We clean shopping centres, stations and halls at night, and can't fill the shifts. We need a self-driving floor scrubber that sweeps, washes and dries in one pass.

1. Scrub a path 450 mm wide, take up loose litter in the same pass, and sweep right up to a wall on the machine's right-hand side.
2. Carry at least 35 L of clean water, and take the same amount back up.
3. Scrub for 3 hours on a charge in normal use. Supply is 24 V, with about 1,900 W installed in all.
4. Travel at 1 m/s, and climb 5 degree ramps with both tanks full.
5. Pass an 850 mm doorway. Length up to 1,050 mm, height up to 1,200 mm, mass up to 180 kg with battery and without water.
6. Fit our docking station by backing into it. Two charging contacts, 60 by 15 mm, lie on the centreline 765 and 797 mm above the floor. Fresh water comes through a port 92 by 51 mm, centred 710 mm up. Dirty water falls into a floor tray behind the left wheel. Elsewhere the station's face stands 150 mm back.
7. See people and obstacles all round, and low down in front. Touching something in front must stop it. An emergency stop must cut all drives. A dead machine must be pushable by hand.
8. Cleaners must be able to empty the litter and take out the scrubbing brushes and the floor-drying unit without tools.
9. Indoor use, 5 to 40 °C, with detergent and splashing every day.
10. We need 300 a year at a middle price. The maker builds cleaning machines around a sheet-metal and welding shop. Large hardened moulds can't be paid back, and final assembly is by a small crew with hand tools.

The designer's answer:

**What the floor and the ramp ask**

Two loads size the machine. The first is the ramp. I budget 160 kg dry and 79 kg of water with both tanks full. On 5 degrees that needs 239 × 9.81 × sin 5° = 204 N, plus about 47 N of rolling drag at 2%. On 200 mm wheels this is 12.6 N m each.

The second is suction. At 0.15 bar, a tank roof of 528 by 495 mm, less its notches, carries about 3.7 kN. That load shapes the waste tank more than the water does.

**Rollers or discs**

Two discs of about 240 mm would cover 450 mm and scrub well, but they push litter aside or leave it for the squeegee. Two opposed rollers, 90 mm in diameter and 450 mm long, fit under a hood 239 mm deep that also holds a litter trough. They scrub and sweep at once, so I take the rollers. The trough holds only about 1 L. Its floor is a sieve, so water runs out ahead of the squeegee.

Side brushes bring litter in from beyond the rollers. They are deliberately uneven: the right one stands 250 mm from the centreline, the left one 223 mm. The right tufts reach about 381 mm, just past the squeegee's guide roller at 379.5 mm, so they meet the wall first.

**Where 80 litres go**

Tanks side by side would shift nearly 40 kg across the machine as it works. I stack them. The clean tank stands low, ahead of the battery box. The waste tank lies above both, where its debris basket can be lifted out through a clear hatch under the lid. The price is a centre of gravity that rises as water is used. I estimate tipping at 15 degrees with full tanks, still to be tested.

Both tanks are rotomoulded HDPE, which needs no large hardened mould. The waste tank has an 8 mm wall, a column between floor and roof, a ridge along the floor and a buttress under the hatch's rim. Its creep under suction isn't worked out yet. The inlet spout's lip is 26 mm above the full level. A ball float closes the air's way to the fan if water or foam rises too far.

**Frame and skin**

The chassis is a 5 mm S235 floor plate on 30 by 30 by 2 mm box section, welded and powder coated. The wheels hang from welded posts, and 4 mm cheeks carry the lift arms.

The body is one rotomoulded HDPE piece, routed and drilled in a jig. Lid, covers and door are thermoformed ABS. Moulded walls vary, so camera bezels and light lenses lie on foam, and their bosses stop 1.2 mm short. The screws then clamp the wall and not the boss. Injection moulding is kept for four modest parts: fascia, belt guard, basket and dock port.

**Drive and steering**

A transaxle would fill the space that the squeegee's arms need. Two hub motors leave it free and steer by speed difference, with a twin-wheel castor in front. Each gives 15 N m rated and 35 N m peak, against the 12.6 N m needed. At 105 rpm they run 1.1 m/s. A knob on each hub frees its brake.

Each 25 mm axle is held in a split steel block. With half the loaded weight on one wheel, about 1,170 N acts 37 mm outside the block. Even taken as a 20 mm bar with an 11 mm bore, the axle sees about 60 MPa, against a yield of 235 MPa for S235; shocks at door sills are still to be worked out.

**One lift, used twice**

Deck and squeegee each hang on two parallel arms, 140 mm long and 40 mm apart, so they stay level. A self-locking actuator acts 80 mm along the lower arm. For a 20 kg deck it needs 196 × 140/80 / cos 22° = 370 N, and gives 750 N.

A rigid actuator would lift the wheels or lose the floor. A spring rod therefore slides in the arm's trunnion: its nut lifts and its spring presses. Pressed 15 mm past contact, the spring adds about 43 N to the deck's own weight.

The ramp sets the free travel. When the drive wheels reach its foot, the blades, 241 mm behind the axle, must rise 241 × tan 5° = 21 mm. The rod's 22 mm of float, less 8.6 mm used in pressing, gives 13.4 × 140/80 = 23 mm.

**Roller drive**

Each roller has a 400 W motor and a ribbed belt on 22 and 42 mm pulleys. Torque is 1.9 × 42/22 = 3.6 N m. Full pressure, about 240 N over both rollers at a drag coefficient of 0.3, asks 1.6 N m each. The opposite end runs in a door on hand knobs, and the roller comes out sideways under the cover.

**Squeegee**

The beam is cast A356, curved so that its ends lead and water runs to the middle. The squeegee spans 759 mm, far wider than the scrubbed path. It swings 15 degrees each way to trail through turns and rolls 2 degrees to meet the floor. Two knobs hold it in slots open to the rear, so it pulls off if it hooks a door frame.

**Stopping**

A 3D lidar on the lid looks all round, and a 2D lidar looks out of a slot 306 mm above the floor. They slow the machine to 0.1 m/s near anything in its way. The bumper is the last guard. It has 18 mm of free travel, then polyurethane buffers. Its two proximity switches look down on the guide rods and can't be struck. The free travel suits 0.1 m/s, not 1 m/s: at the motors' peak, 700 N at the floor, the loaded machine needs 239 × 1² / (2 × 700) = 0.17 m, so with the bumper alone, anyone the lidars miss would be struck.

A safety-rated scanner therefore slows the machine without relying on the computer. It stands on the castor's plate and looks 70 degrees to each side, out of a slot 171 mm above the floor. Someone lying down is about 200 mm high, and the 2D lidar looks over them. Anything in the scanner's field makes the wheel drive hold 0.1 m/s. The field reaches 1 m ahead of the bumper. With 0.2 s allowed for the signal, 0.8 m is left for braking, which asks 239 × 1² / (2 × 0.8) = 149 N, or 353 N down a 5 degree ramp: half of what the motors give. Grip on a wet floor is to be tested. The field is 640 mm wide, so a wall beside the machine doesn't trip it. That covers the bumper, but what meets the squeegee's ends, or an arm or leg flat on the floor, is left to the other sensors, none of them safety-rated. That gap stays open: it needs a lower rated sensor and guarded squeegee ends, or a speed below the brief's 1 m/s.

The stop button acts through a safety relay that cuts the drives' torque and drops two contactors in series, with the relay that feeds side brushes, lifts and pump. The brakes fall on while the computer stays awake. The bumper uses a separate input, so the machine can still back away.

**Wires and water**

The electronics sit on one plate behind the front panel. Leads run down both sides of the tanks and through grommets in the floor plate, with loops to the deck and lid. The suction hose slides in its grommet, and a bow above the plate gives slack for the squeegee. Fan exhaust is ducted below the floor plate, away from the electronics.

Motors, actuators, brushes, fan, pump, valves, sensors and battery are bought.

**Building and servicing it**

The crew bolts the clean tank to the coated chassis, pins in the finished deck and squeegee carrier, then adds wheels, battery box, fan, waste tank and electronics. The body, dressed on the bench, is lowered over them. Covers, side brushes and squeegee come last.

**Check against the brief**

1. Path: met, 450 mm. Litter pick-up and sweeping along the wall: to be tested.
2. Tank capacity: met by calculation, about 39 L clean and 40 L waste up to the floats. Share of the water picked up: to be tested. At the pump's full 2 L/min this lasts only 20 minutes, so long jobs need low flow or refills.
3. Run time: 25.6 V × 80 Ah / 650 W = 3.1 h, a thin margin to be tested. Three hours take 95% of a new battery, with hardly any room for ageing, so a larger one or a lower draw is needed. Full suction and pressure give about 2 h. Installed power: met, about 1,900 W.
4. Speed: met, 1.1 m/s. Ramp: met by calculation with the tools raised, though a raised squeegee that hangs tilted can brush the floor at the ramp's foot: its roll must be centred when raised, or the lift go higher. Grip on a wet ramp is to be tested. Scrubbing uphill with full tanks goes above rated torque, so it suits short ramps only.
5. Width: met, 761 mm, or 781 mm with the squeegee swung. Length: met, 884 mm, or 952 mm swung. Height: met, 1,086 mm. Mass: estimated at 150 kg and budgeted to 160 kg; to be weighed.
6. Dock: contact and port positions met, at 765, 797 and 710 mm; drain met, behind the left wheel; set-back met, as the squeegee reaches 58 mm behind the contacts, or 126 mm swung, of 150 mm; docking accuracy to be tested.
7. Emergency stop: met in the layout. Pushing by hand: to be tested; the brakes release, but the lifts lock themselves, so tools left down will drag. Sensing: to be tested, also with someone lying in the way and on a wet floor; the gap in rated sensing at the squeegee's ends and flat on the floor is still open. Stopping within the bumper's travel: to be tested from 0.1 m/s; the travel is too short from 1 m/s.
8. Tool-free access: met for litter, rollers and squeegee. The side brushes are held by screws and need a key, but they sweep and don't scrub, so the brief doesn't ask it of them. New squeegee blades also need a key.
9. Wet use: to be tested. Stainless steel, plastics and coated metal are used in the splash. 5 to 40 °C: not shown; the electronics' heat behind the front panel must be worked out.
10. Volume: the processes suit 300 a year, but welding and assembly hours must be added up to show it. Price: not costed, which must be done before release.

The side brushes have no powered lift. They stay on the floor in transport, and are set down by hand, up to 20 mm, as they wear.

design.py (build123d, millimetres) builds the pieces and their assembly, and ends with product, the parts list, where each made piece names the folder of its shop programs. Its other words: bodies: what moves as one, the first standing still; joins: how the copies of a body hold; joints: a tree, each at 0 in the pose drawn; stops: copies that meet at the end of a range; loops: pins that close a linkage; couples: gears, screws, belts and cables; followers: pushed along until they touch; rolls: how it runs on the floor; springs: their two ends; cables: drawn only; order: each copy with the way it comes from, and how far; show: about six seconds of the product at work; along: threaded on before the wire is fixed; carries: the load of its use; yearly: how many are made in a year; spec: the ratings, loads, sizes and flows of such a product; drives: what moves each axis; tools: tool points with their payload. Part 1 of 6:

FILE: design.py
"""Autonomous floor scrubber-sweeper. x across, y toward the rear, z up."""
import math
from contextlib import contextmanager
from functools import cache

from build123d import *


ADD, CUT, KEEP = Mode.ADD, Mode.SUBTRACT, Mode.INTERSECT
PX, NX, PY, NY, PZ, NZ = (1, 0, 0), (-1, 0, 0), (0, 1, 0), (0, -1, 0), (0, 0, 1), (0, 0, -1)
SIDES = (-1, 1)
GROUND = 15  # heights count from the tips of the free side brushes; the wheels' treads, and so the floor, lie this much higher


# ---------------------------------------------------------------- sketch and feature helpers
def sin(a):
    return math.sin(math.radians(a))


def cos(a):
    return math.cos(math.radians(a))


def tan(a):
    return math.tan(math.radians(a))


def outline(points, inset=0):
    """A closed sketch through (u, v) or (u, v, corner radius), with every side moved in by inset."""
    corners = [Vector(p[0], p[1]) for p in points]
    hand = math.copysign(1, sum(a.cross(b).Z for a, b in zip(corners, corners[1:] + corners[:1])))
    runs = []
    for k, corner in enumerate(corners):
        a, b = (corner - corners[k - 1]).normalized(), (corners[(k + 1) % len(corners)] - corner).normalized()
        turn = math.atan2(a.cross(b).Z, a.dot(b))
        corner += Vector(0, 0, hand).cross(a + b) * (inset / (1 + a.dot(b)))
        radius = max(points[k][2] - inset * math.copysign(1, turn * hand), 0) if points[k][2:] and points[k][2] else 0
        run = radius * math.tan(abs(turn) / 2)
        runs.append((corner - a * run, a, corner + b * run))
    edges = []
    for (start, way, end), following in zip(runs, runs[1:] + runs[:1]):
        if (end - start).length > 1e-6:
            edges.append(Edge.make_tangent_arc(start, way, end))
        if (following[0] - end).length > 1e-6:
            edges.append(Edge.make_line(end, following[0]))
    face = Face(Wire(edges))
    return face if face.normal_at().Z > 0 else -face


def mirrored(half):
    """The points of one side, followed by those of the other."""
    return [*half, *[(-p[0], *p[1:]) for p in reversed(half)]]


def rect(u0, u1, v0, v1, r=0, inset=0):
    return outline([(u0, v0, r), (u1, v0, r), (u1, v1, r), (u0, v1, r)], inset)


def pad(w, h, r=0, at=(0, 0), inset=0):
    return rect(at[0] - w / 2, at[0] + w / 2, at[1] - h / 2, at[1] + h / 2, r, inset)


def oblong(w, h, at=(0, 0)):
    return pad(w, h, min(w, h) / 2, at)


def disc(d, at=(0, 0)):
    return Face(Wire.make_circle(d / 2, Plane((*at, 0))))


def grid(w, h, at=(0, 0)):
    return [(at[0] + i * w / 2, at[1] + j * h / 2) for i in SIDES for j in SIDES]


def ring(d, count, first=0):
    return [(d / 2 * cos(first + 360 * k / count), d / 2 * sin(first + 360 * k / count)) for k in range(count)]


def across(axis, at=0):
    """The sketch plane square to an axis: (y, z) on x, (x, z) on y, (x, y) on z, or a plane of its own."""
    return axis.offset(at) if isinstance(axis, Plane) else {"x": Plane.YZ.offset(at), "y": Plane.XZ.offset(-at), "z": Plane.XY.offset(at)}[axis]


def prism(sketch, axis, start, end, mode=ADD):
    """Extrudes a sketch, or several, from start to end along an axis."""
    way = across(axis, end).origin - across(axis, start).origin
    faces = [across(axis, start) * f for s in (sketch if isinstance(sketch, list) else [sketch]) for f in s.faces()]
    return extrude(faces, amount=way.length, dir=way.normalized(), mode=mode)


def holes(d, points, axis, start, end):
    prism([disc(d, p) for p in points], axis, start, end, CUT)


def taper(sections, axis, mode=ADD):
    """A ruled loft through (position, sketch) sections along an axis."""
    return loft([across(axis, at) * sketch for at, sketch in sections], ruled=True, mode=mode)


def turned(profile, mode=ADD, at=Location()):
    """Revolves (diameter, z) points about z."""
    return revolve(at * (Plane.XZ * outline([(p[0] / 2, *p[1:]) for p in profile])), Axis(at.position, Plane(at).z_dir), mode=mode)


def facing(point, way, along=None):
    """A plane at a point, with its z axis along way."""
    return Plane(point, x_dir=along or (PY if abs(Vector(way).normalized().X) > 0.99 else Vector(PX) - Vector(way).normalized() * Vector(way).normalized().X), z_dir=way)


def pitched(y, z, angle):
    """A plane through a line across the machine that rises toward the rear."""
    return Plane((0, y, z), x_dir=PX, z_dir=(0, -sin(angle), cos(angle)))


# ---------------------------------------------------------------- the skin: outer forms, and with an inset the rooms inside them
FRONT, REAR, SIDE = -370, 400, 301
SEAM, HEM, SILL = 416, 175, 121  # heights: body to lower covers, edge of the side and rear covers, edge of the front cover
WALL, COVER, PANEL, GAP = 4, 3.5, 3, 0.8  # walls of body and side covers, end covers, lid and dark panel; seam gap
FRONT_SEAM, RAMP_END, STEP, REAR_SEAM = (294, -205), (SIDE, -100), (SIDE, 298), (288, 315)
PLAN = mirrored([(289.5, FRONT, 93), (*FRONT_SEAM, 100), (*RAMP_END, 200), (*STEP, 8), (*REAR_SEAM, 4), (286.5, 356, 25), (243, REAR, 25)])
BAY, PILLAR = FRONT + 30, (263, -248)  # the bay of the dark panel: its floor, and the root of the pillars
BAY_PLAN = mirrored([(260, BAY, 63), (PILLAR[0] + 3, 2 * PILLAR[1] - BAY)])
BROW, BROW_ROOT, BAY_SILL, TOP = 896, 877, 429, 1076
DECK_SLOPE, CONSOLE_SLOPE, HINGE_LEAN = 4, 39, 7
TOP_DECK = pitched(-355, 977, DECK_SLOPE)
DECK = pitched(0, TOP_DECK.origin.Z - TOP_DECK.origin.Y * tan(DECK_SLOPE), DECK_SLOPE)  # the same plane, from the middle of the machine
SHOULDER = pitched(262, 1020, -CONSOLE_SLOPE)
CONSOLE_FRONT, CONSOLE_REAR, CONSOLE_LIP, CONSOLE_CHIN, CHIN_SLOPE = 212, REAR + 25, 951, 901, 37
CONSOLE_FACE = pitched(CONSOLE_REAR, CONSOLE_LIP, -CONSOLE_SLOPE)
POD_SECTION = mirrored([(285, 758), (313, 838, 30), (313, 950, 20), (285, 990)])
POD_ROOT, POD_LEAN = (295, -184), 26
POD_PLAN = mirrored([(POD_ROOT[0] - 10, POD_ROOT[1] - 10 / tan(POD_LEAN)), (POD_ROOT[0] + 25, POD_ROOT[1] + 25 / tan(POD_LEAN)), (320, -80), (285, 50)])
HOSE_BAY = (218, 334, 428, 853)  # inner wall, back wall, floor, roof
MOULD_FOOT = 318  # the body is moulded down to here and trimmed to the seam


def cone(plane, half, front, radius, slope, low, high, inset, mode):
    """A rounded block on a plane whose sides lean in by slope; half, front and radius hold on the plane."""
    taper([(h, rect(-half, half, front, front + 1500, radius, h * tan(slope) + inset / cos(slope))) for h in (low, high)], plane, mode)


def creases(part, least, hollow):
    """The edges at which two faces meet at more than least degrees: hollow corners, or outside ones."""
    sides, found = {}, []
    for face in part.faces():
        for edge in face.edges():
            sides.setdefault(edge, []).append((face, edge))
    for edge, pair in sides.items():
        if len(pair) == 2 and edge.length > 0.01:
            a, b = (face.normal_at(edge @ 0.5) for face, _ in pair)
            if a.get_angle(b) > least and (a.cross(b).dot(pair[0][1] % 0.5) < 0) == hollow:
                found.append(edge)
    return found


@cache
def front_bay(inset):
    """The recess between sill, brow and pillars."""
    side = [(FRONT - 60, 335), (PILLAR[1], 492, 50), (PILLAR[1], BROW + 90), (FRONT - 60, BROW + 90)]
    with BuildPart() as bay:
        taper([(x, outline(side, PILLAR[0] - abs(x) - inset * math.sqrt(2))) for x in (-310, -243, 243, 310)], "x")
        cone(pitched(FRONT, BAY_SILL, 20), 293, 0, 93, 67, -170, 24, inset, CUT)
        cone(pitched(FRONT, BROW, 9.5), 293, 0, 93, -48.5, -45, 200, inset, CUT)
        prism(outline(BAY_PLAN, inset), "z", 150, TOP + 50, CUT)
        within = lambda p: abs(p.X) < 305 and FRONT - 5 < p.Y and SEAM < p.Z < BROW + 60
        fillet([e for e in creases(bay.part, 5, False) if within(e @ 0.5)], 5 + inset)
    return bay.part


@cache
def console_form(inset):
    crest, foot = CONSOLE_REAR - (TOP - CONSOLE_LIP) / tan(CONSOLE_SLOPE), 861
    side = [(CONSOLE_FRONT + (TOP - foot) * tan(HINGE_LEAN), foot), (CONSOLE_FRONT, TOP), (crest, TOP), (CONSOLE_REAR, CONSOLE_LIP),
            (CONSOLE_REAR, CONSOLE_CHIN), (CONSOLE_REAR - (CONSOLE_CHIN - foot) / tan(CHIN_SLOPE), foot)]
    with BuildPart() as console:
        flat, wide, lean = 238 - inset * tan(22.5), 262 - inset, 24 + inset * tan(22.5)
        taper([(-wide, outline(side, lean)), (-flat, outline(side, inset)), (flat, outline(side, inset)), (wide, outline(side, lean))], "x")
        fillet(console.edges(), 10 - inset)
    return console.part


@cache
def body_form(inset):
    """The body as it leaves the mould."""
    with BuildPart() as pods:
        prism(outline(POD_SECTION, inset), "y", -240, 60)
        prism(outline(POD_PLAN, inset), "z", 740, 1000, KEEP)
    with BuildPart() as hose_bay:
        x, y, low, high = HOSE_BAY
        prism(rect(x, x + 150, y, y + 150, inset=-inset), "z", low - inset, high + inset)
        fillet(hose_bay.edges(), 12 + inset)
    with BuildPart() as body:
        prism(outline(PLAN, inset), "z", MOULD_FOOT + inset, TOP)
        add(hose_bay.part, mode=CUT)
        fillet([e for e in creases(body.part, 20, False) if SEAM < (e @ 0.5).Z < BROW and (e @ 0.5).Y > REAR_SEAM[1]], 9 - inset)
        add(pods.part)
        cone(TOP_DECK, 286, 0, 80, 45, -800, -inset, inset, KEEP)
        cone(SHOULDER, 271, -1000, 80, 45, -1100, -inset, inset, KEEP)
        add(console_form(inset))
        fillet([e for e in creases(body.part, 20, True) if (e @ 0.5).Y > CONSOLE_FRONT - 10 and (e @ 0.5).Z > HOSE_BAY[3] + 12], 5 + inset)
        add(front_bay(inset), mode=CUT)
    return body.part


# the lid is drawn on TOP_DECK: y from its front edge, z from the deck
LID_HALF, LID_LEAN, LID_RISE, LID_BROW, HINGE_GAP = 281, 27, 4.15, 24, 12
LID_TAPER, LID_EDGE, HUMP_EDGE = 10, 18, 6  # it is so much narrower in front; its rear is as high as the console, and its shoulders hide that
CONSOLE_WALL = Plane((0, CONSOLE_FRONT, TOP), x_dir=PX, z_dir=(0, cos(HINGE_LEAN), sin(HINGE_LEAN)))
LID_WALL = TOP_DECK.to_local_coords(CONSOLE_WALL.offset(-HINGE_GAP).origin)
LID_LENGTH = LID_WALL.Y + LID_WALL.Z * tan(HINGE_LEAN - DECK_SLOPE)
LID_TOP = pitched(20, LID_BROW, LID_RISE)
HUMP_TOP = pitched(20, 98.5, -DECK_SLOPE)
# the hump from its foot to its flat top: share of the height, half width, front, rear, corner radius, slope of its flank
HUMP = [(-0.08, 158, -2, 490, 66, 16), (0.10, 126, 14, 460, 54, 28), (0.35, 104, 37, 438, 42, 42), (0.66, 88, 65, 421, 30, 51), (1, 74, 94, 406, 20, 53)]
NICHE = pitched(0, 36, -DECK_SLOPE)
NICHE_HALF, NICHE_BACK, NICHE_CORNER, NICHE_FLARE, NICHE_DRAFT, NICHE_FOOT, NICHE_RIM = 52, 89, 12, 11, 3, 8, 3.5  # flare: the lean of its sides; draft: that of its back


@cache
def lid_form(inset):
    with BuildPart() as hump:
        levels = []
        for share, half, front, rear, r, slope in HUMP:
            level = pitched(20, LID_BROW + (HUMP_TOP.origin.Z - LID_BROW) * share - inset, LID_RISE - (LID_RISE + DECK_SLOPE) * share)
            fore, aft = inset * tan(slope / 2), inset * tan(slope / 5)
            levels.append(level * outline(mirrored([(half - fore, front + inset * tan(24), r - fore), (half - aft, rear - aft, r - aft)])))
        loft(levels)
        fillet(hump.faces().sort_by(Axis.Z)[-1].edges(), HUMP_EDGE - inset)
    with BuildPart() as niche:
        def level(h):
            half = NICHE_HALF + h * tan(NICHE_FLARE) + inset / cos(NICHE_FLARE)
            return rect(-half, half, -100, NICHE_BACK + h * tan(NICHE_DRAFT) + inset, NICHE_CORNER + inset + h * tan(NICHE_DRAFT))
        taper([(h, level(h)) for h in (-inset, 80)], NICHE)
        fillet(niche.faces().sort_by(Axis.Z)[0].edges(), NICHE_FOOT + inset)
    with BuildPart() as lid:
        def plan(h):
            side, rear = h * tan(LID_LEAN) + inset / cos(LID_LEAN), LID_LENGTH - h * tan(HINGE_LEAN - DECK_SLOPE) - inset
            return outline(mirrored([(LID_HALF - LID_TAPER - side, side, 70 - side), (LID_HALF - side, rear, 26 - inset)]))
        taper([(h, plan(h)) for h in (-15, 75)], "z")
        split(bisect_by=LID_TOP.offset(-inset), keep=Keep.BOTTOM)
        fillet(lid.faces().sort_by(Axis.Z)[-1].edges(), LID_EDGE - inset)
        add(hump.part)
        add(niche.part, mode=CUT)
        fillet([e for e in creases(lid.part, 25, False) if (e @ 0.5).Y < 2 * NICHE_BACK and (e @ 0.5).Z > LID_BROW], NICHE_RIM - inset)
    return lid.part


SLOT_HALF, SLOT_LOW, SLOT_HIGH, GROOVE_DEPTH, GROOVE_FLANK = 278, 306, 336, 15, 23
NOSE_PLAN = mirrored([PLAN[0], (FRONT_SEAM[0] + 0.6, FRONT_SEAM[1] + 22)])


@cache
def front_cover_form(inset):
    """The lower front cover, with the groove of the lidar slot."""
    slope = math.degrees(math.atan2(GROOVE_DEPTH, GROOVE_FLANK))
    low, high, lap = SLOT_LOW - inset * tan(slope / 2), SLOT_HIGH + inset * tan(slope / 2), 2 * GROOVE_FLANK
    with BuildPart() as groove:
        prism(outline(mirrored([(330, FRONT - 40), (330, -203), (260, -273)]), -inset), "z", low - lap + 1, high + lap - 1)
        taper([(z, outline(NOSE_PLAN, deep * GROOVE_DEPTH + inset)) for z, deep in ((low - lap, -1), (low, 1), (high, 1), (high + lap, -1))], "z", CUT)
    with BuildPart() as cover:
        prism(outline(NOSE_PLAN, inset), "z", SILL - 20, SEAM + 20)
        add(groove.part, mode=CUT)
        fillet([e for e in creases(cover.part, 20, False) if SILL < (e @ 0.5).Z < SEAM and (e @ 0.5).Y < -230], 7 - inset)
    return cover.part


HEM_CHAMFER, GRIP_W, GRIP_LOW, GRIP_DEPTH = 23, 220, 262, 26
CHIN_HALF, CHIN_FLAT, CHIN_LOW = 208, 122, 344  # the body's rear wall reaches down into the rear cover
TAIL_PLAN = mirrored([(REAR_SEAM[0] + 1.5, REAR_SEAM[1] - 41), *PLAN[5:7]])


@cache
def rear_cover_form(inset):
    with BuildPart() as grip:
        taper([(REAR - d, rect(-GRIP_W / 2, GRIP_W / 2, GRIP_LOW, CHIN_LOW + 45, 16, d * tan(10) - inset)) for d in (GRIP_DEPTH + inset, -10)], "y")
        fillet(grip.faces().sort_by(Axis.Y)[0].edges(), 7 + inset)
    with BuildPart() as cover:
        taper([(z, outline(TAIL_PLAN, i + inset)) for z, i in ((HEM - HEM_CHAMFER, 10), (HEM + HEM_CHAMFER, 0), (SEAM + 20, 0))], "z")
        add(grip.part, mode=CUT)
        fillet(cover.faces().sort_by(Axis.Y)[-1].inner_wires()[0].edges(), 7 - inset)
    return cover.part


FLANK_PLAN = [(FRONT_SEAM[0] - 1.4, FRONT_SEAM[1] - 21), PLAN[2], PLAN[3], (REAR_SEAM[0] - 13, REAR_SEAM[1] + 17), (240, REAR_SEAM[1] + 17), (240, FRONT_SEAM[1] - 21)]


@cache
def side_cover_form(inset):
    with BuildPart() as cover:
        prism(outline(FLANK_PLAN, inset), "z", HEM - 20, SEAM + 20)
        prism(outline([(SIDE - 5, HEM - HEM_CHAMFER), (SIDE + 2.5, HEM + 2 * HEM_CHAMFER), (SIDE + 20, HEM + 2 * HEM_CHAMFER), (SIDE + 20, HEM - HEM_CHAMFER)], -inset), "y", FRONT, REAR, CUT)
    return cover.part


# ---------------------------------------------------------------- body, lid and covers
def on(plane, u=0, v=0, w=0):
    """A point on a plane, and the plane's normal."""
    return plane.from_local_coords((u, v, w)), plane.z_dir


def wall_plane(a, b, at, z, side=1):
    """The upright face that runs from plan point a to b (front to rear), at y = at; x up, z outward."""
    run = Vector(b[0] - a[0], b[1] - a[1]).normalized()
    return Plane((side * (a[0] + (at - a[1]) * run.X / run.Y), at, z), x_dir=PZ, z_dir=(side * run.Y, -run.X, 0))


def drill(d, spots, depth, sink=0):
    """Holes from each (point, outward direction), with a countersink of diameter sink."""
    mouth = [(sink + 2, 1), (d, (d - sink) / 2)] if sink else [(d, 2)]
    with BuildPart() as bit:
        turned([(0, mouth[0][1]), *mouth, (d, -depth), (0, -depth)])
    add([facing(point, way).location * bit.part for point, way in spots], mode=CUT)


CLEAR, CLINCH_HOLE = {3: 3.4, 4: 4.5, 5: 5.5, 6: 6.6, 8: 9, 10: 11}, {4: 5.4, 5: 6.4}
SINK = 9.2  # for an ISO 10642 M4 head
EDGE_BREAK = 0.4
FACE, BACK = Plane((0, FRONT, 0), x_dir=PX, z_dir=NY), Plane((0, REAR, 0), x_dir=NX, z_dir=PY)  # v is the height on both
BROW_SLOPE = 32
BROW_UNDER = Plane((0, FRONT, BROW), x_dir=PX, z_dir=(0, -sin(BROW_SLOPE), -cos(BROW_SLOPE)))
CHIN_UNDER = Plane((0, CONSOLE_REAR, CONSOLE_CHIN), x_dir=NX, z_dir=(0, sin(CHIN_SLOPE), -cos(CHIN_SLOPE)))


def shifted(plane, u=0, v=0, w=0):
    return Plane(plane.from_local_coords((u, v, w)), x_dir=plane.x_dir, z_dir=plane.z_dir)


def pod_face(side, z):
    return wall_plane(POD_PLAN[0], POD_PLAN[1], -166, z, side)


CAMERA, POD_CAMERA = (89, 28), (76, 26)  # bezels
CAMERAS = [shifted(FACE, 0, 933), shifted(BROW_UNDER, 0, -17), shifted(CHIN_UNDER, 0, -14.5)]
POD_CAMERAS = [pod_face(s, 880) for s in SIDES]
BEZEL_BOSS, EYE_D, CAMERA_EYES, POD_EYES = 7, 14, (-18, 0, 18), (-16, 0, 16)
RANGER_D, RANGER_HOLE, COLOUR_CAMERA = 13, 11, on(FACE, 93, 933)
RANGERS = [spot for s in SIDES for spot in (on(FACE, s * 180, 920), on(BROW_UNDER, s * 146, -17), on(CHIN_UNDER, -s * 175, -16), on(pod_face(s, 934)))]
FRONT_LIGHT, REAR_LIGHT, LIGHT_W, LED_PITCH, LED_HOLE = 245, 343, 15, 24.5, 7
FRONT_LIGHTS = [wall_plane(PILLAR, (PILLAR[0] + 30, PILLAR[1] + 30), PILLAR[1] + 14.5, 667, s) for s in SIDES]
REAR_LIGHTS = [wall_plane(STEP, REAR_SEAM, 307, 636, s) for s in SIDES]
BODY_SCREWS = [((s * SIDE, y, SEAM + 22), (s, 0, 0)) for s in SIDES for y in (-70, 40, 150, 260)]
PANEL_SCREWS = [on(wall_plane(BAY_PLAN[0], BAY_PLAN[1], -266, z, s)) for s in SIDES for z in (512, 850)]
TOP_OPENING, FRONT_OPENING = (-228, 166, -116, 180, 52), (-190, 190, 478, 864, 15)
FILLER_AT, SEAL_HOLE, CATCHES, CATCH_HOLE = (220, -86), 46, [(s * 26, -257) for s in SIDES], 14  # in the deck
DOOR_W, DOOR_H, DOOR_Z, DOOR_OPENING = 332, 255, 524.5, rect(-145, 145, 419, 630, 18)
PORT_W, PORT_H, PORT_Z, PORT_WALL = 92, 51, 725, 2.5
PORT_OPENING = pad(PORT_W + 2 * PORT_WALL + 1, PORT_H + 2 * PORT_WALL + 1, 9, (0, PORT_Z))
STRIP_W, STRIP_H, STRIP_Z = 60, 15, (780, 812)
CHARGE_PITCH, CHARGE_HOLE = 36, 12.5
CHARGE_POSTS = [(s * CHARGE_PITCH / 2, z) for z in STRIP_Z for s in SIDES]
DASH = shifted(CONSOLE_FACE, 0, -90)  # the middle of the screen; v runs down the slope
SCREEN_W, SCREEN_H, DASH_EDGE = 220, 125, (-217, 217, -86, 82, 25)
DASH_OPENING = rect(-202, 202, 297, 408, 10)  # in plan, under the console panel; a straight driver reaches the lid hinges' screws through it
SCREEN_STUDS, DASH_STUDS = grid(250, 110), [*[(x, v) for x in (-180, -60, 60, 180) for v in (-80, 76)], *grid(420, 70)]  # flush in the panel's face
KEY_AT, STOP_AT, SOCKET_AT, BUTTON_AT = (171, -34), (171, 36), (-170, -34), (-170, 34)
SWITCH_HOLES = [(22.3, KEY_AT), (22.3, STOP_AT), (22.3, SOCKET_AT), (16.2, BUTTON_AT)]  # IEC 60947-5-1 panel holes
SERVICE_PORT = (44, 12, (116, 919))
HOSE_X, HOSE_Y, HOSE_Z, HOSE_D, HOSE_BORE = 253, 368, 462, 46, 38
HOSE_OPENING, HOSE_CLIPS = disc(HOSE_D + 1, (HOSE_X, HOSE_Z)), (730, 560)
WALL_NUTS, WALL_NUT_D, WALL_NUT_HEAD = [*PANEL_SCREWS, *[((HOSE_X, HOSE_BAY[1], z), PY) for z in HOSE_CLIPS]], 6.5, 8.5
LID_HINGES, LEAF_PITCH, KNUCKLE_DROP, LEAF_DROP = (-175, -70, 70, 175), 30, 10, 37
HINGE_PLANE = CONSOLE_WALL.offset(-HINGE_GAP / 2)
CONSOLE_LEAVES = [(CONSOLE_WALL.from_local_coords((x + s * LEAF_PITCH / 2, LEAF_DROP, 0)), -CONSOLE_WALL.z_dir) for x in LID_HINGES for s in SIDES]
LID_LEAVES = [(point + way * HINGE_GAP, -way) for point, way in CONSOLE_LEAVES]
LID_WAY, LID_WAY_D = shifted(CONSOLE_WALL, -214, 45), 14  # the lid's leads pass through both walls
DOOR_HINGES, DOOR_LEAF_X, DOOR_LEAF_PITCH = (DOOR_Z - 58, DOOR_Z + 58), 155, 36
DOOR_LEAVES = [((DOOR_LEAF_X, REAR, z + s * DOOR_LEAF_PITCH / 2), PY) for z in DOOR_HINGES for s in SIDES]
CHIN_LINE = mirrored([(SIDE + 25, SEAM), (CHIN_HALF, SEAM, 12), (CHIN_FLAT, CHIN_LOW, 12)])


def bezel_bosses(size):
    return [s * (size[0] / 2 - 9) for s in SIDES]


def light_stations(length):
    """Along a light strip: its three screws, and its LEDs."""
    count = round(length / LED_PITCH) // 2 - 1
    return [-length / 2 + 9, 0, length / 2 - 9], [s * k * LED_PITCH for s in SIDES for k in range(1, count + 1)]


def make_body():
    with BuildPart() as body:
        add(body_form(0))
        add(body_form(WALL), mode=CUT)
        prism(outline([(-SIDE - 25, 300), (SIDE + 25, 300), *CHIN_LINE]), "y", FRONT - 5, REAR + 5, CUT)
        prism(rect(-SIDE, SIDE, 300, SEAM), "y", FRONT - 5, 0, CUT)
        prism([rect(*TOP_OPENING), disc(SEAL_HOLE, FILLER_AT)], "z", 965, 1030, CUT)
        prism(rect(*FRONT_OPENING), "y", BAY - 1, BAY + 10, CUT)
        prism([DOOR_OPENING, PORT_OPENING], "y", REAR - 10, REAR + 1, CUT)
        prism(DASH_OPENING, "z", CONSOLE_LIP, TOP, CUT)
        prism(oblong(*SERVICE_PORT), "y", CONSOLE_REAR - 8, CONSOLE_REAR + 1, CUT)
        prism(HOSE_OPENING, "y", HOSE_BAY[1] - 8, HOSE_BAY[1] + 1, CUT)
        through = WALL + 2
        for size, eyes, planes in ((CAMERA, CAMERA_EYES, CAMERAS), (POD_CAMERA, POD_EYES, POD_CAMERAS)):
            drill(BEZEL_BOSS + 0.5, [on(p, u) for p in planes for u in bezel_bosses(size)], through)
            drill(EYE_D, [on(p, u) for p in planes for u in eyes], through)
        drill(RANGER_HOLE, [*RANGERS, COLOUR_CAMERA], through)
        drill(LED_HOLE, [on(p, u) for length, planes in ((FRONT_LIGHT, FRONT_LIGHTS), (REAR_LIGHT, REAR_LIGHTS)) for p in planes for u in sum(light_stations(length), [])], through)
        drill(CLEAR[4], [*BODY_SCREWS, *DOOR_LEAVES], through, SINK)
        drill(CLEAR[4], CONSOLE_LEAVES, through)
        drill(4, [on(DASH, *p) for p in DASH_STUDS], through)
        drill(CHARGE_HOLE, [on(BACK, *p) for p in CHARGE_POSTS], through)
        drill(WALL_NUT_D, WALL_NUTS, through, WALL_NUT_HEAD)
        drill(LID_WAY_D, deeper([on(LID_WAY)], 0, -1), through)
        drill(CATCH_HOLE, [on(DECK, *p) for p in CATCHES], through)
    return body.part


def on_lid(spots):
    return [(TOP_DECK.to_local_coords(Vector(p)), TOP_DECK.to_local_coords(TOP_DECK.origin + Vector(w))) for p, w in spots]


LIDAR_SEAT = shifted(HUMP_TOP, 0, 135)
LIDAR_HOLE, LIDAR_SCREWS = 50, grid(52, 52)
LID_SENSOR_D, LID_GAP = 9, 0.15
LID_SENSORS = [((s * 146, 13.7, 21.3), (0, -sin(30), cos(30))) for s in SIDES]
SINK_SEAT, SINK_PITCH, SINK_SPACER_D = shifted(NICHE, 0, 58), 24, 10
GRIP_R = 8
LID_GRIP = [(68, -20), (75, 18, GRIP_R), (175, 18, GRIP_R), (182, -20)]  # a notch for four fingers in each flank, in y and z
SINK_SCREWS = [on(SINK_SEAT, s * SINK_PITCH / 2) for s in SIDES]


def make_lid():
    with BuildPart() as lid:
        add(lid_form(0))
        add(lid_form(PANEL), mode=CUT)
        split(bisect_by=Plane.XY.offset(LID_GAP), keep=Keep.TOP)
        prism(outline(LID_GRIP), "x", -SIDE, SIDE, CUT)
        drill(LIDAR_HOLE, [on(LIDAR_SEAT)], PANEL + 2)
        drill(CLEAR[4], on_lid(LID_LEAVES), PANEL + 2)
        drill(CLEAR[4], [on(LIDAR_SEAT, *p) for p in LIDAR_SCREWS], PANEL + 2, SINK)
        drill(SINK_SPACER_D + 0.2, SINK_SCREWS, PANEL + 2)
        drill(LID_WAY_D, on_lid([on(LID_WAY, w=-HINGE_GAP)]), PANEL + 2)
        drill(LID_SENSOR_D, LID_SENSORS, PANEL + 4)
    return lid.part


NOSE_SCREWS = [on(wall_plane(*NOSE_PLAN[:2], -224, z, s)) for s in SIDES for z in (296, 390)] + [on(FACE, 0, 406)]
TAIL_SCREWS = [on(wall_plane(*TAIL_PLAN[:2], 331, z, s)) for s in SIDES for z in (296, 390)]
LIDAR_SLOT = rect(-SLOT_HALF + 2, SLOT_HALF - 2, SLOT_LOW + 0.5, SLOT_HIGH - 0.5, 10.5)  # round ends


def make_front_cover():
    with BuildPart() as cover:
        add(front_cover_form(0))
        add(front_cover_form(COVER), mode=CUT)
        prism(rect(-SIDE, SIDE, SILL, SEAM - GAP), "y", FRONT - 1, FRONT_SEAM[1] - GAP, KEEP)
        prism([LIDAR_SLOT, SAFETY_SLOT], "y", FRONT - 1, -240, CUT)
        drill(CLEAR[4], NOSE_SCREWS, COVER + 2, SINK)
    return cover.part


CHIN_NOTCH = outline(mirrored([(CHIN_HALF + 24, SEAM + 20), (CHIN_FLAT, CHIN_LOW, 12)]), -GAP)


def make_rear_cover():
    with BuildPart() as cover:
        add(rear_cover_form(0))
        add(rear_cover_form(COVER), mode=CUT)
        prism(rect(-SIDE, SIDE, HEM, SEAM - GAP), "y", REAR_SEAM[1] + GAP, REAR + 1, KEEP)
        prism(CHIN_NOTCH, "y", REAR - 40, REAR + 1, CUT)
        drill(CLEAR[4], TAIL_SCREWS, COVER + 2, SINK)
    return cover.part


SONAR_D, SONARS = 25, [on(wall_plane(FRONT_SEAM, RAMP_END, y, 255, -1)) for y in (-176, -131)]
FLANK_SCREWS = {s: [((s * SIDE, y, z), (s, 0, 0)) for y in (-70, 260) for z in (296, 396)] for s in SIDES}


def side_cover(side):
    with BuildPart() as cover:
        add(side_cover_form(0))
        add(side_cover_form(WALL), mode=CUT)
        prism(rect(FRONT_SEAM[1], REAR_SEAM[1], HEM, SEAM - GAP), "x", REAR_SEAM[0] - 4, SIDE + 1, KEEP)
        if side < 0:
            mirror(about=Plane.YZ, mode=Mode.REPLACE)
            drill(SONAR_D, SONARS, WALL + 2)
        drill(CLEAR[4], FLANK_SCREWS[side], WALL + 2, SINK)
    return cover.part


def make_right_cover():
    return side_cover(-1)


def make_left_cover():
    return side_cover(1)


FASCIA_HALF, FASCIA_LOW, PANEL_LOW, PANEL_HIGH, PANEL_END = 97, 608, 459.5, BROW_ROOT - 3, PILLAR[1] - 4
PANEL_EDGE = mirrored([(200, PANEL_LOW, 200), (243, PANEL_LOW + 8, 50), (258, PANEL_LOW + 23, 20), (270, PANEL_LOW + 58), (270, PANEL_HIGH + 4), (200, PANEL_HIGH, 200)])
PANEL_GAP = 3  # the panel stands so far before the bay's floor, on its seal
PANEL_PLAN = mirrored([(wall_plane(*BAY_PLAN[:2], BAY - PANEL_GAP, 0).origin.X, BAY - PANEL_GAP, BAY_PLAN[0][2] - 1), BAY_PLAN[1]])
FASCIA_OPENING = rect(-FASCIA_HALF, FASCIA_HALF, FASCIA_LOW, PANEL_HIGH + 40, 30)


def panel_form(inset):
    with BuildPart() as form:
        prism(outline(PANEL_PLAN, inset - PANEL), "z", PANEL_LOW - 20, PANEL_HIGH + 30)
    return form.part


def make_front_panel():
    with BuildPart() as panel:
        add(panel_form(0))
        add(panel_form(PANEL), mode=CUT)
        prism(outline(PANEL_EDGE), "y", FRONT, PANEL_END, KEEP)
        prism(FASCIA_OPENING, "y", FRONT, BAY + 1, CUT)
        drill(CLEAR[4], [(p + w * PANEL, w) for p, w in PANEL_SCREWS], PANEL + 2)
    return panel.part


def make_front_seal():
    """It grips the rim of the electronics' opening, and leads what runs down behind the panel round it. Its soft lip is drawn solid and free"""
    lip = BAY - PANEL_GAP - 1
    with BuildPart() as seal:
        prism(rect(*FRONT_OPENING, -6), "y", lip, BAY)
        prism(rect(*FRONT_OPENING), "y", BAY, BAY + WALL)
        prism(rect(*FRONT_OPENING, -6), "y", BAY + WALL, BAY + WALL + 1.5)
        prism(rect(*FRONT_OPENING, 2), "y", lip, BAY + WALL + 1.5, CUT)
    return seal.part


DOOR_RISE, DOOR_BORDER, DOOR_GAP, LATCH_AT = 14, 20, 0.5, (-120, 544)
DOOR_FACE = REAR + DOOR_GAP + DOOR_RISE


def door_form(inset):
    slope = math.atan2(DOOR_RISE, DOOR_BORDER)
    with BuildPart() as form:
        taper([(REAR + DOOR_GAP + h, pad(DOOR_W, DOOR_H, 40, (0, DOOR_Z), h / math.tan(slope) + inset / math.sin(slope))) for h in (-12, DOOR_RISE - inset)], "y")
        fillet(form.faces().sort_by(Axis.Y)[-1].edges(), 6 - inset)
    return form.part


def make_door():
    with BuildPart() as door:
        add(door_form(0))
        add(door_form(PANEL), mode=CUT)
        split(bisect_by=BACK.offset(DOOR_GAP), keep=Keep.TOP)
        drill(22, [((LATCH_AT[0], DOOR_FACE, LATCH_AT[1]), PY)], PANEL + 2)
    return door.part


# ---------------------------------------------------------------- sheet metal and pipe helpers
def bent(points, t, r):
    """The section of a sheet of thickness t, bent to inside radius r along a centre line."""
    line, left, right = [Vector(*p) for p in points], [], []
    for k, point in enumerate(line):
        a = (point - line[k - 1] if k else line[1] - point).normalized()
        b = (line[k + 1] - point).normalized() if k < len(line) - 1 else a
        side, turn = Vector(PZ).cross(a + b) * (t / 2 / (1 + a.dot(b))), a.cross(b).Z
        for edge, way in ((left, 1), (right, -1)):
            corner = point + side * way
            edge.append((corner.X, corner.Y, 0 if abs(turn) < 1e-6 else r if turn * way > 0 else r + t))
    return outline(left + right[::-1])


def fold(a, b, up, out, t, r, length):
    """A square flange on the edge from a to b of a sheet's inner face: it leaves toward out and turns toward up."""
    a, b, up, out = Vector(a), Vector(b), Vector(up), Vector(out)
    revolve(Face(Wire.make_polygon([a, b, b - up * t, a - up * t])), Axis(a + up * r, out.cross(up)), 90)
    lift = (up + out) * r
    extrude(Face(Wire.make_polygon([a + lift, b + lift, b + lift + out * t, a + lift + out * t])), amount=length, dir=up)


def pipe(points, d, radius, mode=ADD):
    """A round bar along points, bent to radius at each corner."""
    with BuildLine(mode=Mode.PRIVATE) as path:
        FilletPolyline(*points, radius=radius) if len(points) > 2 else Line(*points)
    sweep(facing(points[0], Vector(points[1]) - Vector(points[0])) * disc(d), path.wire(), mode=mode)


def rod(d, axis, start, end, at=(0, 0), mode=ADD):
    prism(disc(d, at), axis, start, end, mode)


def hexagon(flats):
    return outline(ring(flats / cos(30), 6))


def lathe_part(profile):
    with BuildPart() as part:
        turned(profile)
    return part.part


def sleeve(bore, d, length):
    return lathe_part([(bore, 0), (d, 0), (d, length), (bore, length)])


def plate(sketch, t, *hole_sets):
    """A flat blank on z = 0 with its (diameter, points) holes."""
    with BuildPart() as blank:
        prism(sketch, "z", 0, t)
        for d, points in hole_sets:
            holes(d, points, "z", 0, t)
    return blank.part


def box_tube(w, h, wall, length):
    with BuildPart() as tube:
        prism(pad(w, h, 2 * wall), "z", 0, length)
        prism(pad(w, h, 2 * wall, inset=wall), "z", 0, length, CUT)
    return tube.part


# ---------------------------------------------------------------- chassis
FLOOR_Z, FLOOR_T, TUBE, TUBE_WALL = 273, 5, 30, 2  # a tapped plate is at least one diameter of its screws thick
FLOOR_TOP, RAIL_X, RAIL_ENDS = FLOOR_Z + FLOOR_T, 250, (-300, 290)
AXLE_Y, WHEEL_D, TRACK, TYRE_W, BLOCK_H = 199, 200, 450, 50, 22
AXLE_Z = GROUND + WHEEL_D / 2
POST_W, POST_L, POST_WALL, POST_X, FOOT_Z, FOOT_T = 60, 100, 3, 160, AXLE_Z + BLOCK_H, 8
CROSS_Y = (RAIL_ENDS[0] + TUBE / 2, 25, AXLE_Y - (POST_L + TUBE) / 2, AXLE_Y + (POST_L + TUBE) / 2)
CASTER_Y, CASTER_HEIGHT, CASTER_D, TRAIL, CASTER_HOLES, NOSE_T = -285, 128, 100, 28, grid(80, 60), 8
NOSE_Z, CASTER_AXLE = GROUND + CASTER_HEIGHT, GROUND + CASTER_D / 2
SIDE_PLATE_X, SIDE_PLATE_Y, POST_T, BRACKET_T = SIDE - WALL, (-94, 284), 4, 6
MAST_Y, MAST_HALF, MAST_Z, MAST_T, ANGLE, ANGLE_T = -245, 225, (452, 890), 4, 30, 5
MAST_SCREWS, SLOT_SCREWS = [(s * (MAST_HALF - 15), z) for s in SIDES for z in (465, 670, 877)], [(s * (MAST_HALF - 15), 290) for s in SIDES]

# the two lifts: parallel arms, worked by an actuator through a spring rod
ARM, ARM_GAP, TRUNNION_AT, FORK, CHEEK_T, PIN_D, PIN_HOLE = 140, 40, 80, 70, 4, 10, 0.2
ARM_T, ARM_HALF, ARM_TOP, ARM_END, BUSH_D = 3, 68.4, 19, 14, 12
TOWER_PIN, STRUT, STAND_X = 55, 270, 24  # the lower pin keeps the spring rod's end above the hood through the whole float
ROLLER_Y, ROLLER_Z, ROLLER_D, ROLLER_L, HOOD_TOP = (-96, 0), 65, 90, 450, 126
BEAM_TOP, YOKE_T, THRUST_T, SWING_Y, SWING = 66, 5, 2, 267, 15
DECK_PIVOT = (sum(ROLLER_Y) / 2 - ARM, HOOD_TOP + TOWER_PIN)
SQUEEGEE_PIVOT = (SWING_Y - ARM, BEAM_TOP + YOKE_T + THRUST_T + TOWER_PIN)
DECK_LEAN, FLOAT = 22, 22  # the float leaves a fully pressed squeegee room to ride up at the foot of a ramp
LIFTED, PRESS_IN, RAISED = ROLLER_Z - ROLLER_D / 2 - GROUND, 15, 30  # the rollers above the floor as drawn; the stroke past the floor, which goes into the spring; the highest lift


def strut_eye(pivot, lean):
    return pivot[0] + TRUNNION_AT - STRUT * sin(lean), pivot[1] + STRUT * cos(lean)


DECK_EYE, SQUEEGEE_EYE = strut_eye(DECK_PIVOT, DECK_LEAN), strut_eye(SQUEEGEE_PIVOT, 0)

BRUSH_X, BRUSH_Y, BRUSH_Z, BRUSH_TILT = (-250, 223), -290, 78.5, 6
BRUSH_BASES = [Pos(x, BRUSH_Y, BRUSH_Z) * Rot(0, 0, -90 + s * 45) for x, s in zip(BRUSH_X, SIDES)]  # x toward the outer front corner
BRUSH_FRAMES = [base * Rot(0, BRUSH_TILT, 0) for base in BRUSH_BASES]
BRACKET_SCREWS = [(x, 6) for x in (-122, -100, -78)]
BUMPER_Z, BUMPER_Y, BUMPER_D, GUIDE_X, GUIDE_Y, BUMPER_TRAVEL = 108.5, -393, 20, 112, (-335, -295), 18
GUIDE_SCREWS, SWITCH_Y, NOSE_Y = [(-15, -10), (15, 10)], -257, (-340, -236)
TANK_HALF, CLEAN_Y, TANK_SPLIT, WASTE_Y, TANK_WALL, WASTE_WALL = 264, (-130, 96), 690, (-150, 345), 7, 8
CLEAN_BOLTS, WASTE_BOLTS = grid(410, 130, (0, -7)), grid(210, 168, (0, 208))
TANK_SLOT, TANK_WASHER = (15, 11), (8.4, 23, 4)  # the slots take 7 of scatter on a pitch across and 3 along: over 1% of each moulded pitch
BOX_X, BOX_Y, BOX_T, SHELF_Z = 132, (102, 335), 3, 422
BOX_BOLTS = [(s * (BOX_X + 19), y) for s in SIDES for y in (BOX_Y[0] + 8, sum(BOX_Y) / 2, BOX_Y[1] - 8)]
SKIRT_Y, SKIRT_L, SKIRT_SCREW_X = AXLE_Y, 180, 277  # beside the wheels, clear of the way out of rollers and hopper
SKIRT_SCREWS = [(s * SKIRT_SCREW_X, SKIRT_Y + k * 60) for s in SIDES for k in SIDES]
PUMP_AT, PUMP_SCREWS, FAN_MOUNT_D = (-183, -168), grid(70, 50), 144
CLEAN_DRAIN = (155, 62)
SUMP_AT, DRAIN_AT, DRAIN_SCREWS = (200, 298), (196, 336), [(-26, 0), (26, 0)]  # the dock's drain: in the tank, and in the floor plate behind the tyre
RISER_AT, FAN_AT, FAN_MOUNTS, EXHAUST_AT, OVERFLOW_AT = (-188, 306), (-210, 172), ring(FAN_MOUNT_D, 3, 60), (-246, 326), (60, -12)
CABLE_HOLES, GROMMET_D, RISER_HOLE = [(100, -185), (-100, -218), (-100, -165)], 38, 50


def plan_point(frame, point):
    return tuple((frame * Pos(*point)).position)[:2]


def around(at, points):
    return [(at[0] + u, at[1] + v) for u, v in points]


def make_floor_plate():
    edge = SIDE_PLATE_X - POST_T
    half = [(286.3, -345, 80), (290, -205), (290, SIDE_PLATE_Y[0] - 10), (edge, SIDE_PLATE_Y[0] - 6), (edge, SIDE_PLATE_Y[1] + 4), (283.4, 300), (282.5, 346, 10), (262, 364, 10)]
    with BuildPart() as floor:
        prism(outline(mirrored(half)), "z", 0, FLOOR_T)
        prism([pad(40, 56, 8, (0, -151)), pad(40, 50, 8, (0, SQUEEGEE_EYE[0]))], "z", 0, FLOOR_T, CUT)
        holes(GROMMET_D, CABLE_HOLES, "z", 0, FLOOR_T)
        holes(RISER_HOLE, [RISER_AT, EXHAUST_AT], "z", 0, FLOOR_T)
        holes(32, [DRAIN_AT, OVERFLOW_AT], "z", 0, FLOOR_T)
        prism([oblong(*TANK_SLOT, p) for p in CLEAN_BOLTS], "z", 0, FLOOR_T, CUT)
        holes(42, [CLEAN_DRAIN], "z", 0, FLOOR_T)
        brackets = [plan_point(base, p) for base in BRUSH_BASES for p in BRACKET_SCREWS]
        stay = [plan_point(STAY.location, p) for p in STAY_SCREWS]
        holes(5, BOX_BOLTS + brackets + stay + SKIRT_SCREWS + around(FAN_AT, FAN_MOUNTS) + around(PUMP_AT, PUMP_SCREWS) + around(DRAIN_AT, DRAIN_SCREWS), "z", 0, FLOOR_T)
    return floor.part


def make_rail():
    return box_tube(TUBE, TUBE, TUBE_WALL, RAIL_ENDS[1] - RAIL_ENDS[0])


def make_cross_member():
    return box_tube(TUBE, TUBE, TUBE_WALL, 2 * RAIL_X - TUBE)


def make_wheel_post():
    return box_tube(POST_W, POST_L, POST_WALL, FLOOR_Z - FOOT_Z - FOOT_T)


AXLE_BOLTS = grid(32, 44)


def make_wheel_foot():
    return plate(pad(POST_W + 12, POST_L + 12, 6), FOOT_T, (8, AXLE_BOLTS))


def pin_holes(pivot):
    return [pivot, (pivot[0], pivot[1] + ARM_GAP)]


def make_nose_cheek():
    """Drawn in (y, z) of the machine."""
    base, (y, z), notch = NOSE_Z + NOSE_T, DECK_PIVOT, (RAIL_ENDS[0] - 0.2, RAIL_ENDS[0] + TUBE + 0.2)
    shape = [(-332, base), (y - 30, base), (y + 18, z - 18, 14), (y + 18, FLOOR_Z), (notch[1], FLOOR_Z), (notch[1], FLOOR_Z - TUBE), (notch[0], FLOOR_Z - TUBE), (notch[0], FLOOR_Z), (-332, FLOOR_Z)]
    return plate(outline(shape), CHEEK_T, (PIN_D + PIN_HOLE, pin_holes(DECK_PIVOT)), (50, [(-275, 200)]))

def make_tail_cheek():
    """Drawn in (y, z) of the machine."""
    (y, z), notch = SQUEEGEE_PIVOT, (CROSS_Y[2] - TUBE / 2, CROSS_Y[2] + TUBE / 2 + 0.2)
    shape = [(y - 16, z - 16, 14), (y + 16, z - 16, 14), (y + 30, z + 85, 30), (y + 100, FLOOR_Z - 20), (y + 100, FLOOR_Z), (notch[1], FLOOR_Z), (notch[1], FLOOR_Z - TUBE), (y - 16, FLOOR_Z - TUBE)]
    return plate(outline(shape), CHEEK_T, (PIN_D + PIN_HOLE, pin_holes(SQUEEGEE_PIVOT)))


NOSE_GUIDE_SCREWS = [p for s in SIDES for p in around((s * GUIDE_X, sum(GUIDE_Y) / 2), GUIDE_SCREWS)]
# The safety scanner stands on the caster plate, between the cheeks; its slot in the front cover lets it look 70 degrees to each side
SAFETY_Y, SAFETY_EYE, SAFETY_SCREWS = -316, 35, grid(114, 44, (0, 22))
SAFETY, SAFETY_SLOT = Pos(0, SAFETY_Y, NOSE_Z + NOSE_T), oblong(310, 30, (0, NOSE_Z + NOSE_T + SAFETY_EYE))


def make_caster_plate():
    return plate(rect(-136, 136, *NOSE_Y, 10), NOSE_T, (8, around((0, CASTER_Y), CASTER_HOLES)), (5, NOSE_GUIDE_SCREWS), (12.5, [(s * GUIDE_X, SWITCH_Y) for s in SIDES]),
                 (CLEAR[4], around((0, SAFETY_Y), SAFETY_SCREWS)))


def stand(height, fore, aft):
    """The cheek that carries an actuator's eye."""
    return plate(outline([(-fore, 0), (aft, 0), (12, height + 13, 10), (-12, height + 13, 10)]), CHEEK_T, (PIN_D + PIN_HOLE, [(0, height)]))


def make_deck_stand():
    return stand(DECK_EYE[1] - FLOOR_TOP, 25, 70)


def make_squeegee_stand():
    return stand(SQUEEGEE_EYE[1] - FLOOR_TOP, 60, 60)


LIP_L, LIP_LEAN = 20, 18


def make_side_plate():
    """About its middle, with x outward. Its lip leads the body on, and spreads one that has come out narrow."""
    (front, rear), x, knee = SIDE_PLATE_Y, SIDE_PLATE_X - POST_T / 2, SEAM + 36
    half, middle = (rear - front) / 2, (rear + front) / 2
    with BuildPart() as side:
        prism(bent([(x, FLOOR_Z), (x, knee), (x - LIP_L * sin(LIP_LEAN), knee + LIP_L * cos(LIP_LEAN))], POST_T, POST_T), "y", -half, half)
        prism([rect(s * 15, s * (half - 47), FLOOR_TOP + 28, SEAM - 10, 15) for s in SIDES], "x", x - POST_T, x + POST_T, CUT)
        holes(4, [(p[1] - middle, p[2]) for p, way in BODY_SCREWS + FLANK_SCREWS[1] if way[0] > 0], "x", x - POST_T, x + POST_T)
    return side.part


def make_cover_post():
    """x up from the floor plate."""
    return plate(rect(0, 126, -12, 12), POST_T, (4, [(p.Z - FLOOR_TOP, 0) for p, _ in TAIL_SCREWS[:2]]))


def mast_post(side):
    with BuildPart() as post:
        prism(outline([(side * u, v) for u, v in ((0, 0), (-ANGLE, 0), (-ANGLE, ANGLE_T), (-ANGLE_T, ANGLE_T), (-ANGLE_T, ANGLE), (0, ANGLE))]), "z", 0, MAST_Z[1] - FLOOR_TOP)
        holes(5, [(x - side * MAST_HALF, z - FLOOR_TOP) for x, z in MAST_SCREWS + SLOT_SCREWS if x * side > 0], "y", 0, ANGLE_T)
    return post.part


def make_left_mast_post():
    return mast_post(1)


def make_right_mast_post():
    return mast_post(-1)


def make_skirt():
    t = 1.5
    with BuildPart() as skirt:
        prism(bent([(SKIRT_SCREW_X - 10, FLOOR_Z - t / 2), (292, FLOOR_Z - t / 2), (292, HEM - 1), (297.25, HEM - 12), (297.25, SILL)], t, t), "y", -SKIRT_L / 2, SKIRT_L / 2)
        rod(7, "z", FLOOR_Z - 3, FLOOR_Z, (FAN_MOUNT_D / 2 - FAN_AT[0], SKIRT_Y - FAN_AT[1]), CUT)  # passes the stud of a fan mount
        holes(CLEAR[5], [(x, y - SKIRT_Y) for x, y in SKIRT_SCREWS if x > 0], "z", FLOOR_Z - 3, FLOOR_Z)
    return skirt.part


# ---------------------------------------------------------------- wheels, with z along the axle, outward: hub motors and axle clamps
AXLE_D, AXLE_FLATS, AXLE_END, CLAMP_GAP = 25, 20, -95, 1
BLOCK_L, BLOCK_W = 56, 64


def make_axle_block():
    """Half of the split clamp, its joint face up, about the axle's line."""
    with BuildPart() as block:
        prism(pad(BLOCK_L, BLOCK_W), "z", -BLOCK_H, -CLAMP_GAP / 2)
        prism(pad(BLOCK_L + 2, AXLE_D + 0.1), "z", -AXLE_FLATS / 2, 0, CUT)
        holes(CLEAR[8], AXLE_BOLTS, "z", -BLOCK_H, 0)
    return block.part


def make_wheel_stator():
    with BuildPart() as stator:
        turned([(11, AXLE_END), (AXLE_D - 2, AXLE_END), (AXLE_D, AXLE_END + 1), (AXLE_D, -14), (44, -14), (44, -4), (124, -4), (124, -15), (148, -15), (148, 15), (124, 15), (124, 4),
                (100, 4), (100, 14), (AXLE_D, 14), (AXLE_D, 22), (0, 22), (0, -30), (11, -30)])
        prism([pad(30, 10, 0, (0, s * (AXLE_FLATS / 2 + 5))) for s in SIDES], "z", AXLE_END, -32, CUT)
    return stator.part


def make_wheel_hub():
    with BuildPart() as hub:
        turned([(AXLE_D + 0.1, -27), (60, -27), (66, -22), (158, -22), (160, -25), (168, -25), (168, 25), (160, 25), (154, 22), (70, 24), (60, 27), (0, 27), (0, 22.2), (AXLE_D + 0.1, 22.2),
                (AXLE_D + 0.1, 14.2), (52, 14.2), (52, 18), (150, 18), (150, -18), (52, -18), (52, -14.2), (AXLE_D + 0.1, -14.2)])
        holes(8, ring(140, 6), "z", 20.5, 27)
        prism(pad(36, 9, 4), "z", 27, 39)  # a quarter turn frees the brake, so that a dead machine can be pushed; drawn fixed
    return hub.part


def make_tyre():
    return lathe_part([(168, -TYRE_W / 2), (WHEEL_D, -TYRE_W / 2, 9), (WHEEL_D, TYRE_W / 2, 9), (168, TYRE_W / 2)])


def make_caster_top():
    with BuildPart() as top:
        prism(pad(100, 80, 8), "z", -4, 0)
        holes(CLEAR[8], CASTER_HOLES, "z", -4, 0)
        turned([(0, -4), (62, -4), (62, -12), (16, -12), (16, -19.2), (30, -19.2), (30, -23), (0, -23)])
    return top.part


FORK_HALF, FORK_T, CASTER_BOLT, CASTER_HEX, TREAD_W, TREAD_GAP, TREAD_R = 31, 4, 12, 18, 24, 4, 11


def make_caster_fork():
    drop = CASTER_AXLE - NOSE_Z
    with BuildPart() as fork:
        prism(outline([(-28, -12.1), (34, -12.1), (TRAIL + 16, drop - 14, 14), (TRAIL - 22, drop - 14, 14)]), "x", -FORK_HALF, FORK_HALF)
        prism(rect(-60, 80, drop - 20, -19), "x", FORK_T - FORK_HALF, FORK_HALF - FORK_T, CUT)
        rod(16.1, "z", -20, -12, mode=CUT)
        rod(CASTER_BOLT, "x", -FORK_HALF, FORK_HALF + 15, (TRAIL, drop))
        prism([Pos(TRAIL, drop) * hexagon(CASTER_HEX)], "x", -FORK_HALF - 9, -FORK_HALF)
    return fork.part


def make_caster_nut():
    """The axle's lock nut, from the fork's cheek."""
    with BuildPart() as lock:
        turned([(CASTER_BOLT, 0), (CASTER_HEX, 0), (CASTER_HEX, 14, 2), (CASTER_BOLT, 14)])
        prism(hexagon(CASTER_HEX + 1) - disc(CASTER_BOLT), "z", 1, 11)
    return lock.part


def make_caster_wheels():
    inner, outer, hub = TREAD_GAP / 2, TREAD_GAP / 2 + TREAD_W, FORK_HALF - FORK_T - 0.3
    half = [(CASTER_BOLT + 0.1, hub), (30, hub), (34, outer - 4), (70, outer - 4), (74, outer), (CASTER_D, outer, TREAD_R), (CASTER_D, inner, TREAD_R), (30, inner)]
    return lathe_part(half + [(p[0], -p[1], *p[2:]) for p in reversed(half)])


# ---------------------------------------------------------------- bumper: its guides and switches
BUMPER_HALF, BUMPER_BEND, BUMPER_END, BUMPER_WALL = 300, 100, -205, 3
BUMPER_LINE = [(-BUMPER_HALF, BUMPER_END, 0), (-BUMPER_HALF, BUMPER_Y, 0), (BUMPER_HALF, BUMPER_Y, 0), (BUMPER_HALF, BUMPER_END, 0)]
ROD_ROOT = BUMPER_Y + BUMPER_D / 2
# The switches trip after 4 and the machine stops from its creep in 11 more, inside the free travel. A harder hit goes into the buffers, which give 10.
BUFFER_X, BUFFER_D, BUFFER_GIVE, BUFFER_STUD = 70, 25, 10, 8
BUFFER_L = NOSE_Y[0] - ROD_ROOT - BUMPER_TRAVEL
ROD_STOP, ROD_CLIP, ROD_TIP = GUIDE_Y[0] - BUMPER_TRAVEL - BUFFER_GIVE - ROD_ROOT, GUIDE_Y[1] - ROD_ROOT, SWITCH_Y - 7 - ROD_ROOT
ROD_D = 12
BUMPER_ROD = [(0, 0), (20, 0), (20, 4), (15, 4), (15, ROD_STOP), (ROD_D - 0.1, ROD_STOP), (ROD_D - 0.1, ROD_TIP - 0.5), (ROD_D - 1.1, ROD_TIP), (0, ROD_TIP)]
BUMPER_SPRING = dict(wire=1.4, outer=19, active_coils=7, free_length=58, fitted_length=GUIDE_Y[0] - ROD_ROOT - 4)
GUIDE_W, GUIDE_LOW, GUIDE_LAND = 44, 98, 8
GUIDE_SLOT = oblong(ROD_D + 4, ROD_D + 0.2, (0, BUMPER_Z))  # behind a short land, so that the bumper can yaw when a corner is hit
SWITCH_FACE, SWITCH_L = BUMPER_Z + ROD_D / 2 + 2, 50  # it looks down on the rod, whose end passes 2 under it and can never strike it
CLIP_GROOVES = {10: (8, 1.05), 12: (9, 1.15)}  # DIN 6799, by shaft: diameter and width


def grooved(profile, shaft, at):
    with BuildPart() as part:
        turned(profile)
        d, width = CLIP_GROOVES[shaft]
        turned([(d, at), (shaft + 1, at), (shaft + 1, at + width), (d, at + width)], CUT)
    return part.part


def make_bumper():
    with BuildPart() as bumper:
        pipe(BUMPER_LINE, BUMPER_D, BUMPER_BEND)
        pipe(BUMPER_LINE, BUMPER_D - 2 * BUMPER_WALL, BUMPER_BEND, CUT)
    return bumper.part


def make_bumper_plug():
    shank = BUMPER_D - 2 * BUMPER_WALL + 0.6
    return lathe_part([(0, -10), (shank - 2, -10), (shank, -8), (shank, 0), (BUMPER_D, 0), (BUMPER_D, 5, 4), (0, 5)])


def make_bumper_rod():
    return grooved(BUMPER_ROD, ROD_D, ROD_CLIP)


def coil(spring):
    return sleeve(spring["outer"] - 2 * spring["wire"], spring["outer"], spring["fitted_length"])


def make_bumper_spring():
    return coil(BUMPER_SPRING)


def make_bumper_guide():
    length = GUIDE_Y[1] - GUIDE_Y[0]
    with BuildPart() as guide:
        prism(pad(GUIDE_W, length), "z", GUIDE_LOW, NOSE_Z)
        holes(ROD_D + 0.2, [(0, BUMPER_Z)], "y", -length, length)
        prism(GUIDE_SLOT, "y", GUIDE_LAND - length / 2, length, CUT)
        holes(CLEAR[5], GUIDE_SCREWS, "z", GUIDE_LOW, NOSE_Z)
    return guide.part


def make_stop_tab():
    """About the buffer, with y up."""
    return plate(outline(mirrored([(18, -14, 8), (18, NOSE_Z - BUMPER_Z)])), NOSE_T, (6, [(0, 0)]))


def make_bumper_buffer():
    return lathe_part([(0, -BUFFER_STUD), (6, -BUFFER_STUD), (6, 0), (BUFFER_D, 0), (BUFFER_D, BUFFER_L, 2), (0, BUFFER_L)])


def make_bumper_switch():
    """An M12 barrel to IEC 60947-5-2, from its sensing face."""
    return lathe_part([(0, 0), (10.5, 0), (12, -1), (12, -SWITCH_L), (0, -SWITCH_L)])


# ---------------------------------------------------------------- side brushes, with z up the shaft from the top of the brush: drive and bracket
TUFTS, TUFT_D, TUFT_ROOT, TUFT_TIP, BRUSH_PLATE = 24, 7, (30, -6), (134, -46.6), (87, 10)
BRUSH_SCREWS, GEARBOX_Z, GEARBOX_SCREWS, BRUSH_SHAFT, BRUSH_HEX = ring(42, 3), 52, grid(40, 28, (-9, 0)), 10, 8
HUB_TOP, HUB_BORE, HUB_POCKET, SHAFT_END, BRUSH_DROP = 40, BRUSH_HEX + 0.2, 12, 2, 20
POCKET_TOP = SHAFT_END + BRUSH_DROP
HUB_SET_Z = (POCKET_TOP + HUB_TOP) / 2
BRUSH_HUB = [(HUB_POCKET, -5), (15, -5), (16, -4.5), (16, 0), (54, 0), (54, 2), (69, 2), (70, 2.5), (70, 12.5), (69, 13), (28, 13), (28, HUB_TOP - 0.5), (27, HUB_TOP), (HUB_BORE, HUB_TOP),
             (HUB_BORE, POCKET_TOP), (HUB_POCKET, POCKET_TOP)]


def make_side_brush():
    root, tip = Vector(TUFT_ROOT[0], 0, TUFT_ROOT[1]), Vector(TUFT_TIP[0], 0, TUFT_TIP[1])
    with BuildPart() as tuft:
        rod(TUFT_D, facing(root, tip - root), 0, (tip - root).length)
    with BuildPart() as brush:
        d, t = BRUSH_PLATE
        turned([(16.1, 0), (d, 0, 3), (d, -t, 3), (16.1, -t)])
        with PolarLocations(0, TUFTS):
            add(tuft.part)
        holes(CLEAR[5], BRUSH_SCREWS, "z", -t, 0)
    return brush.part
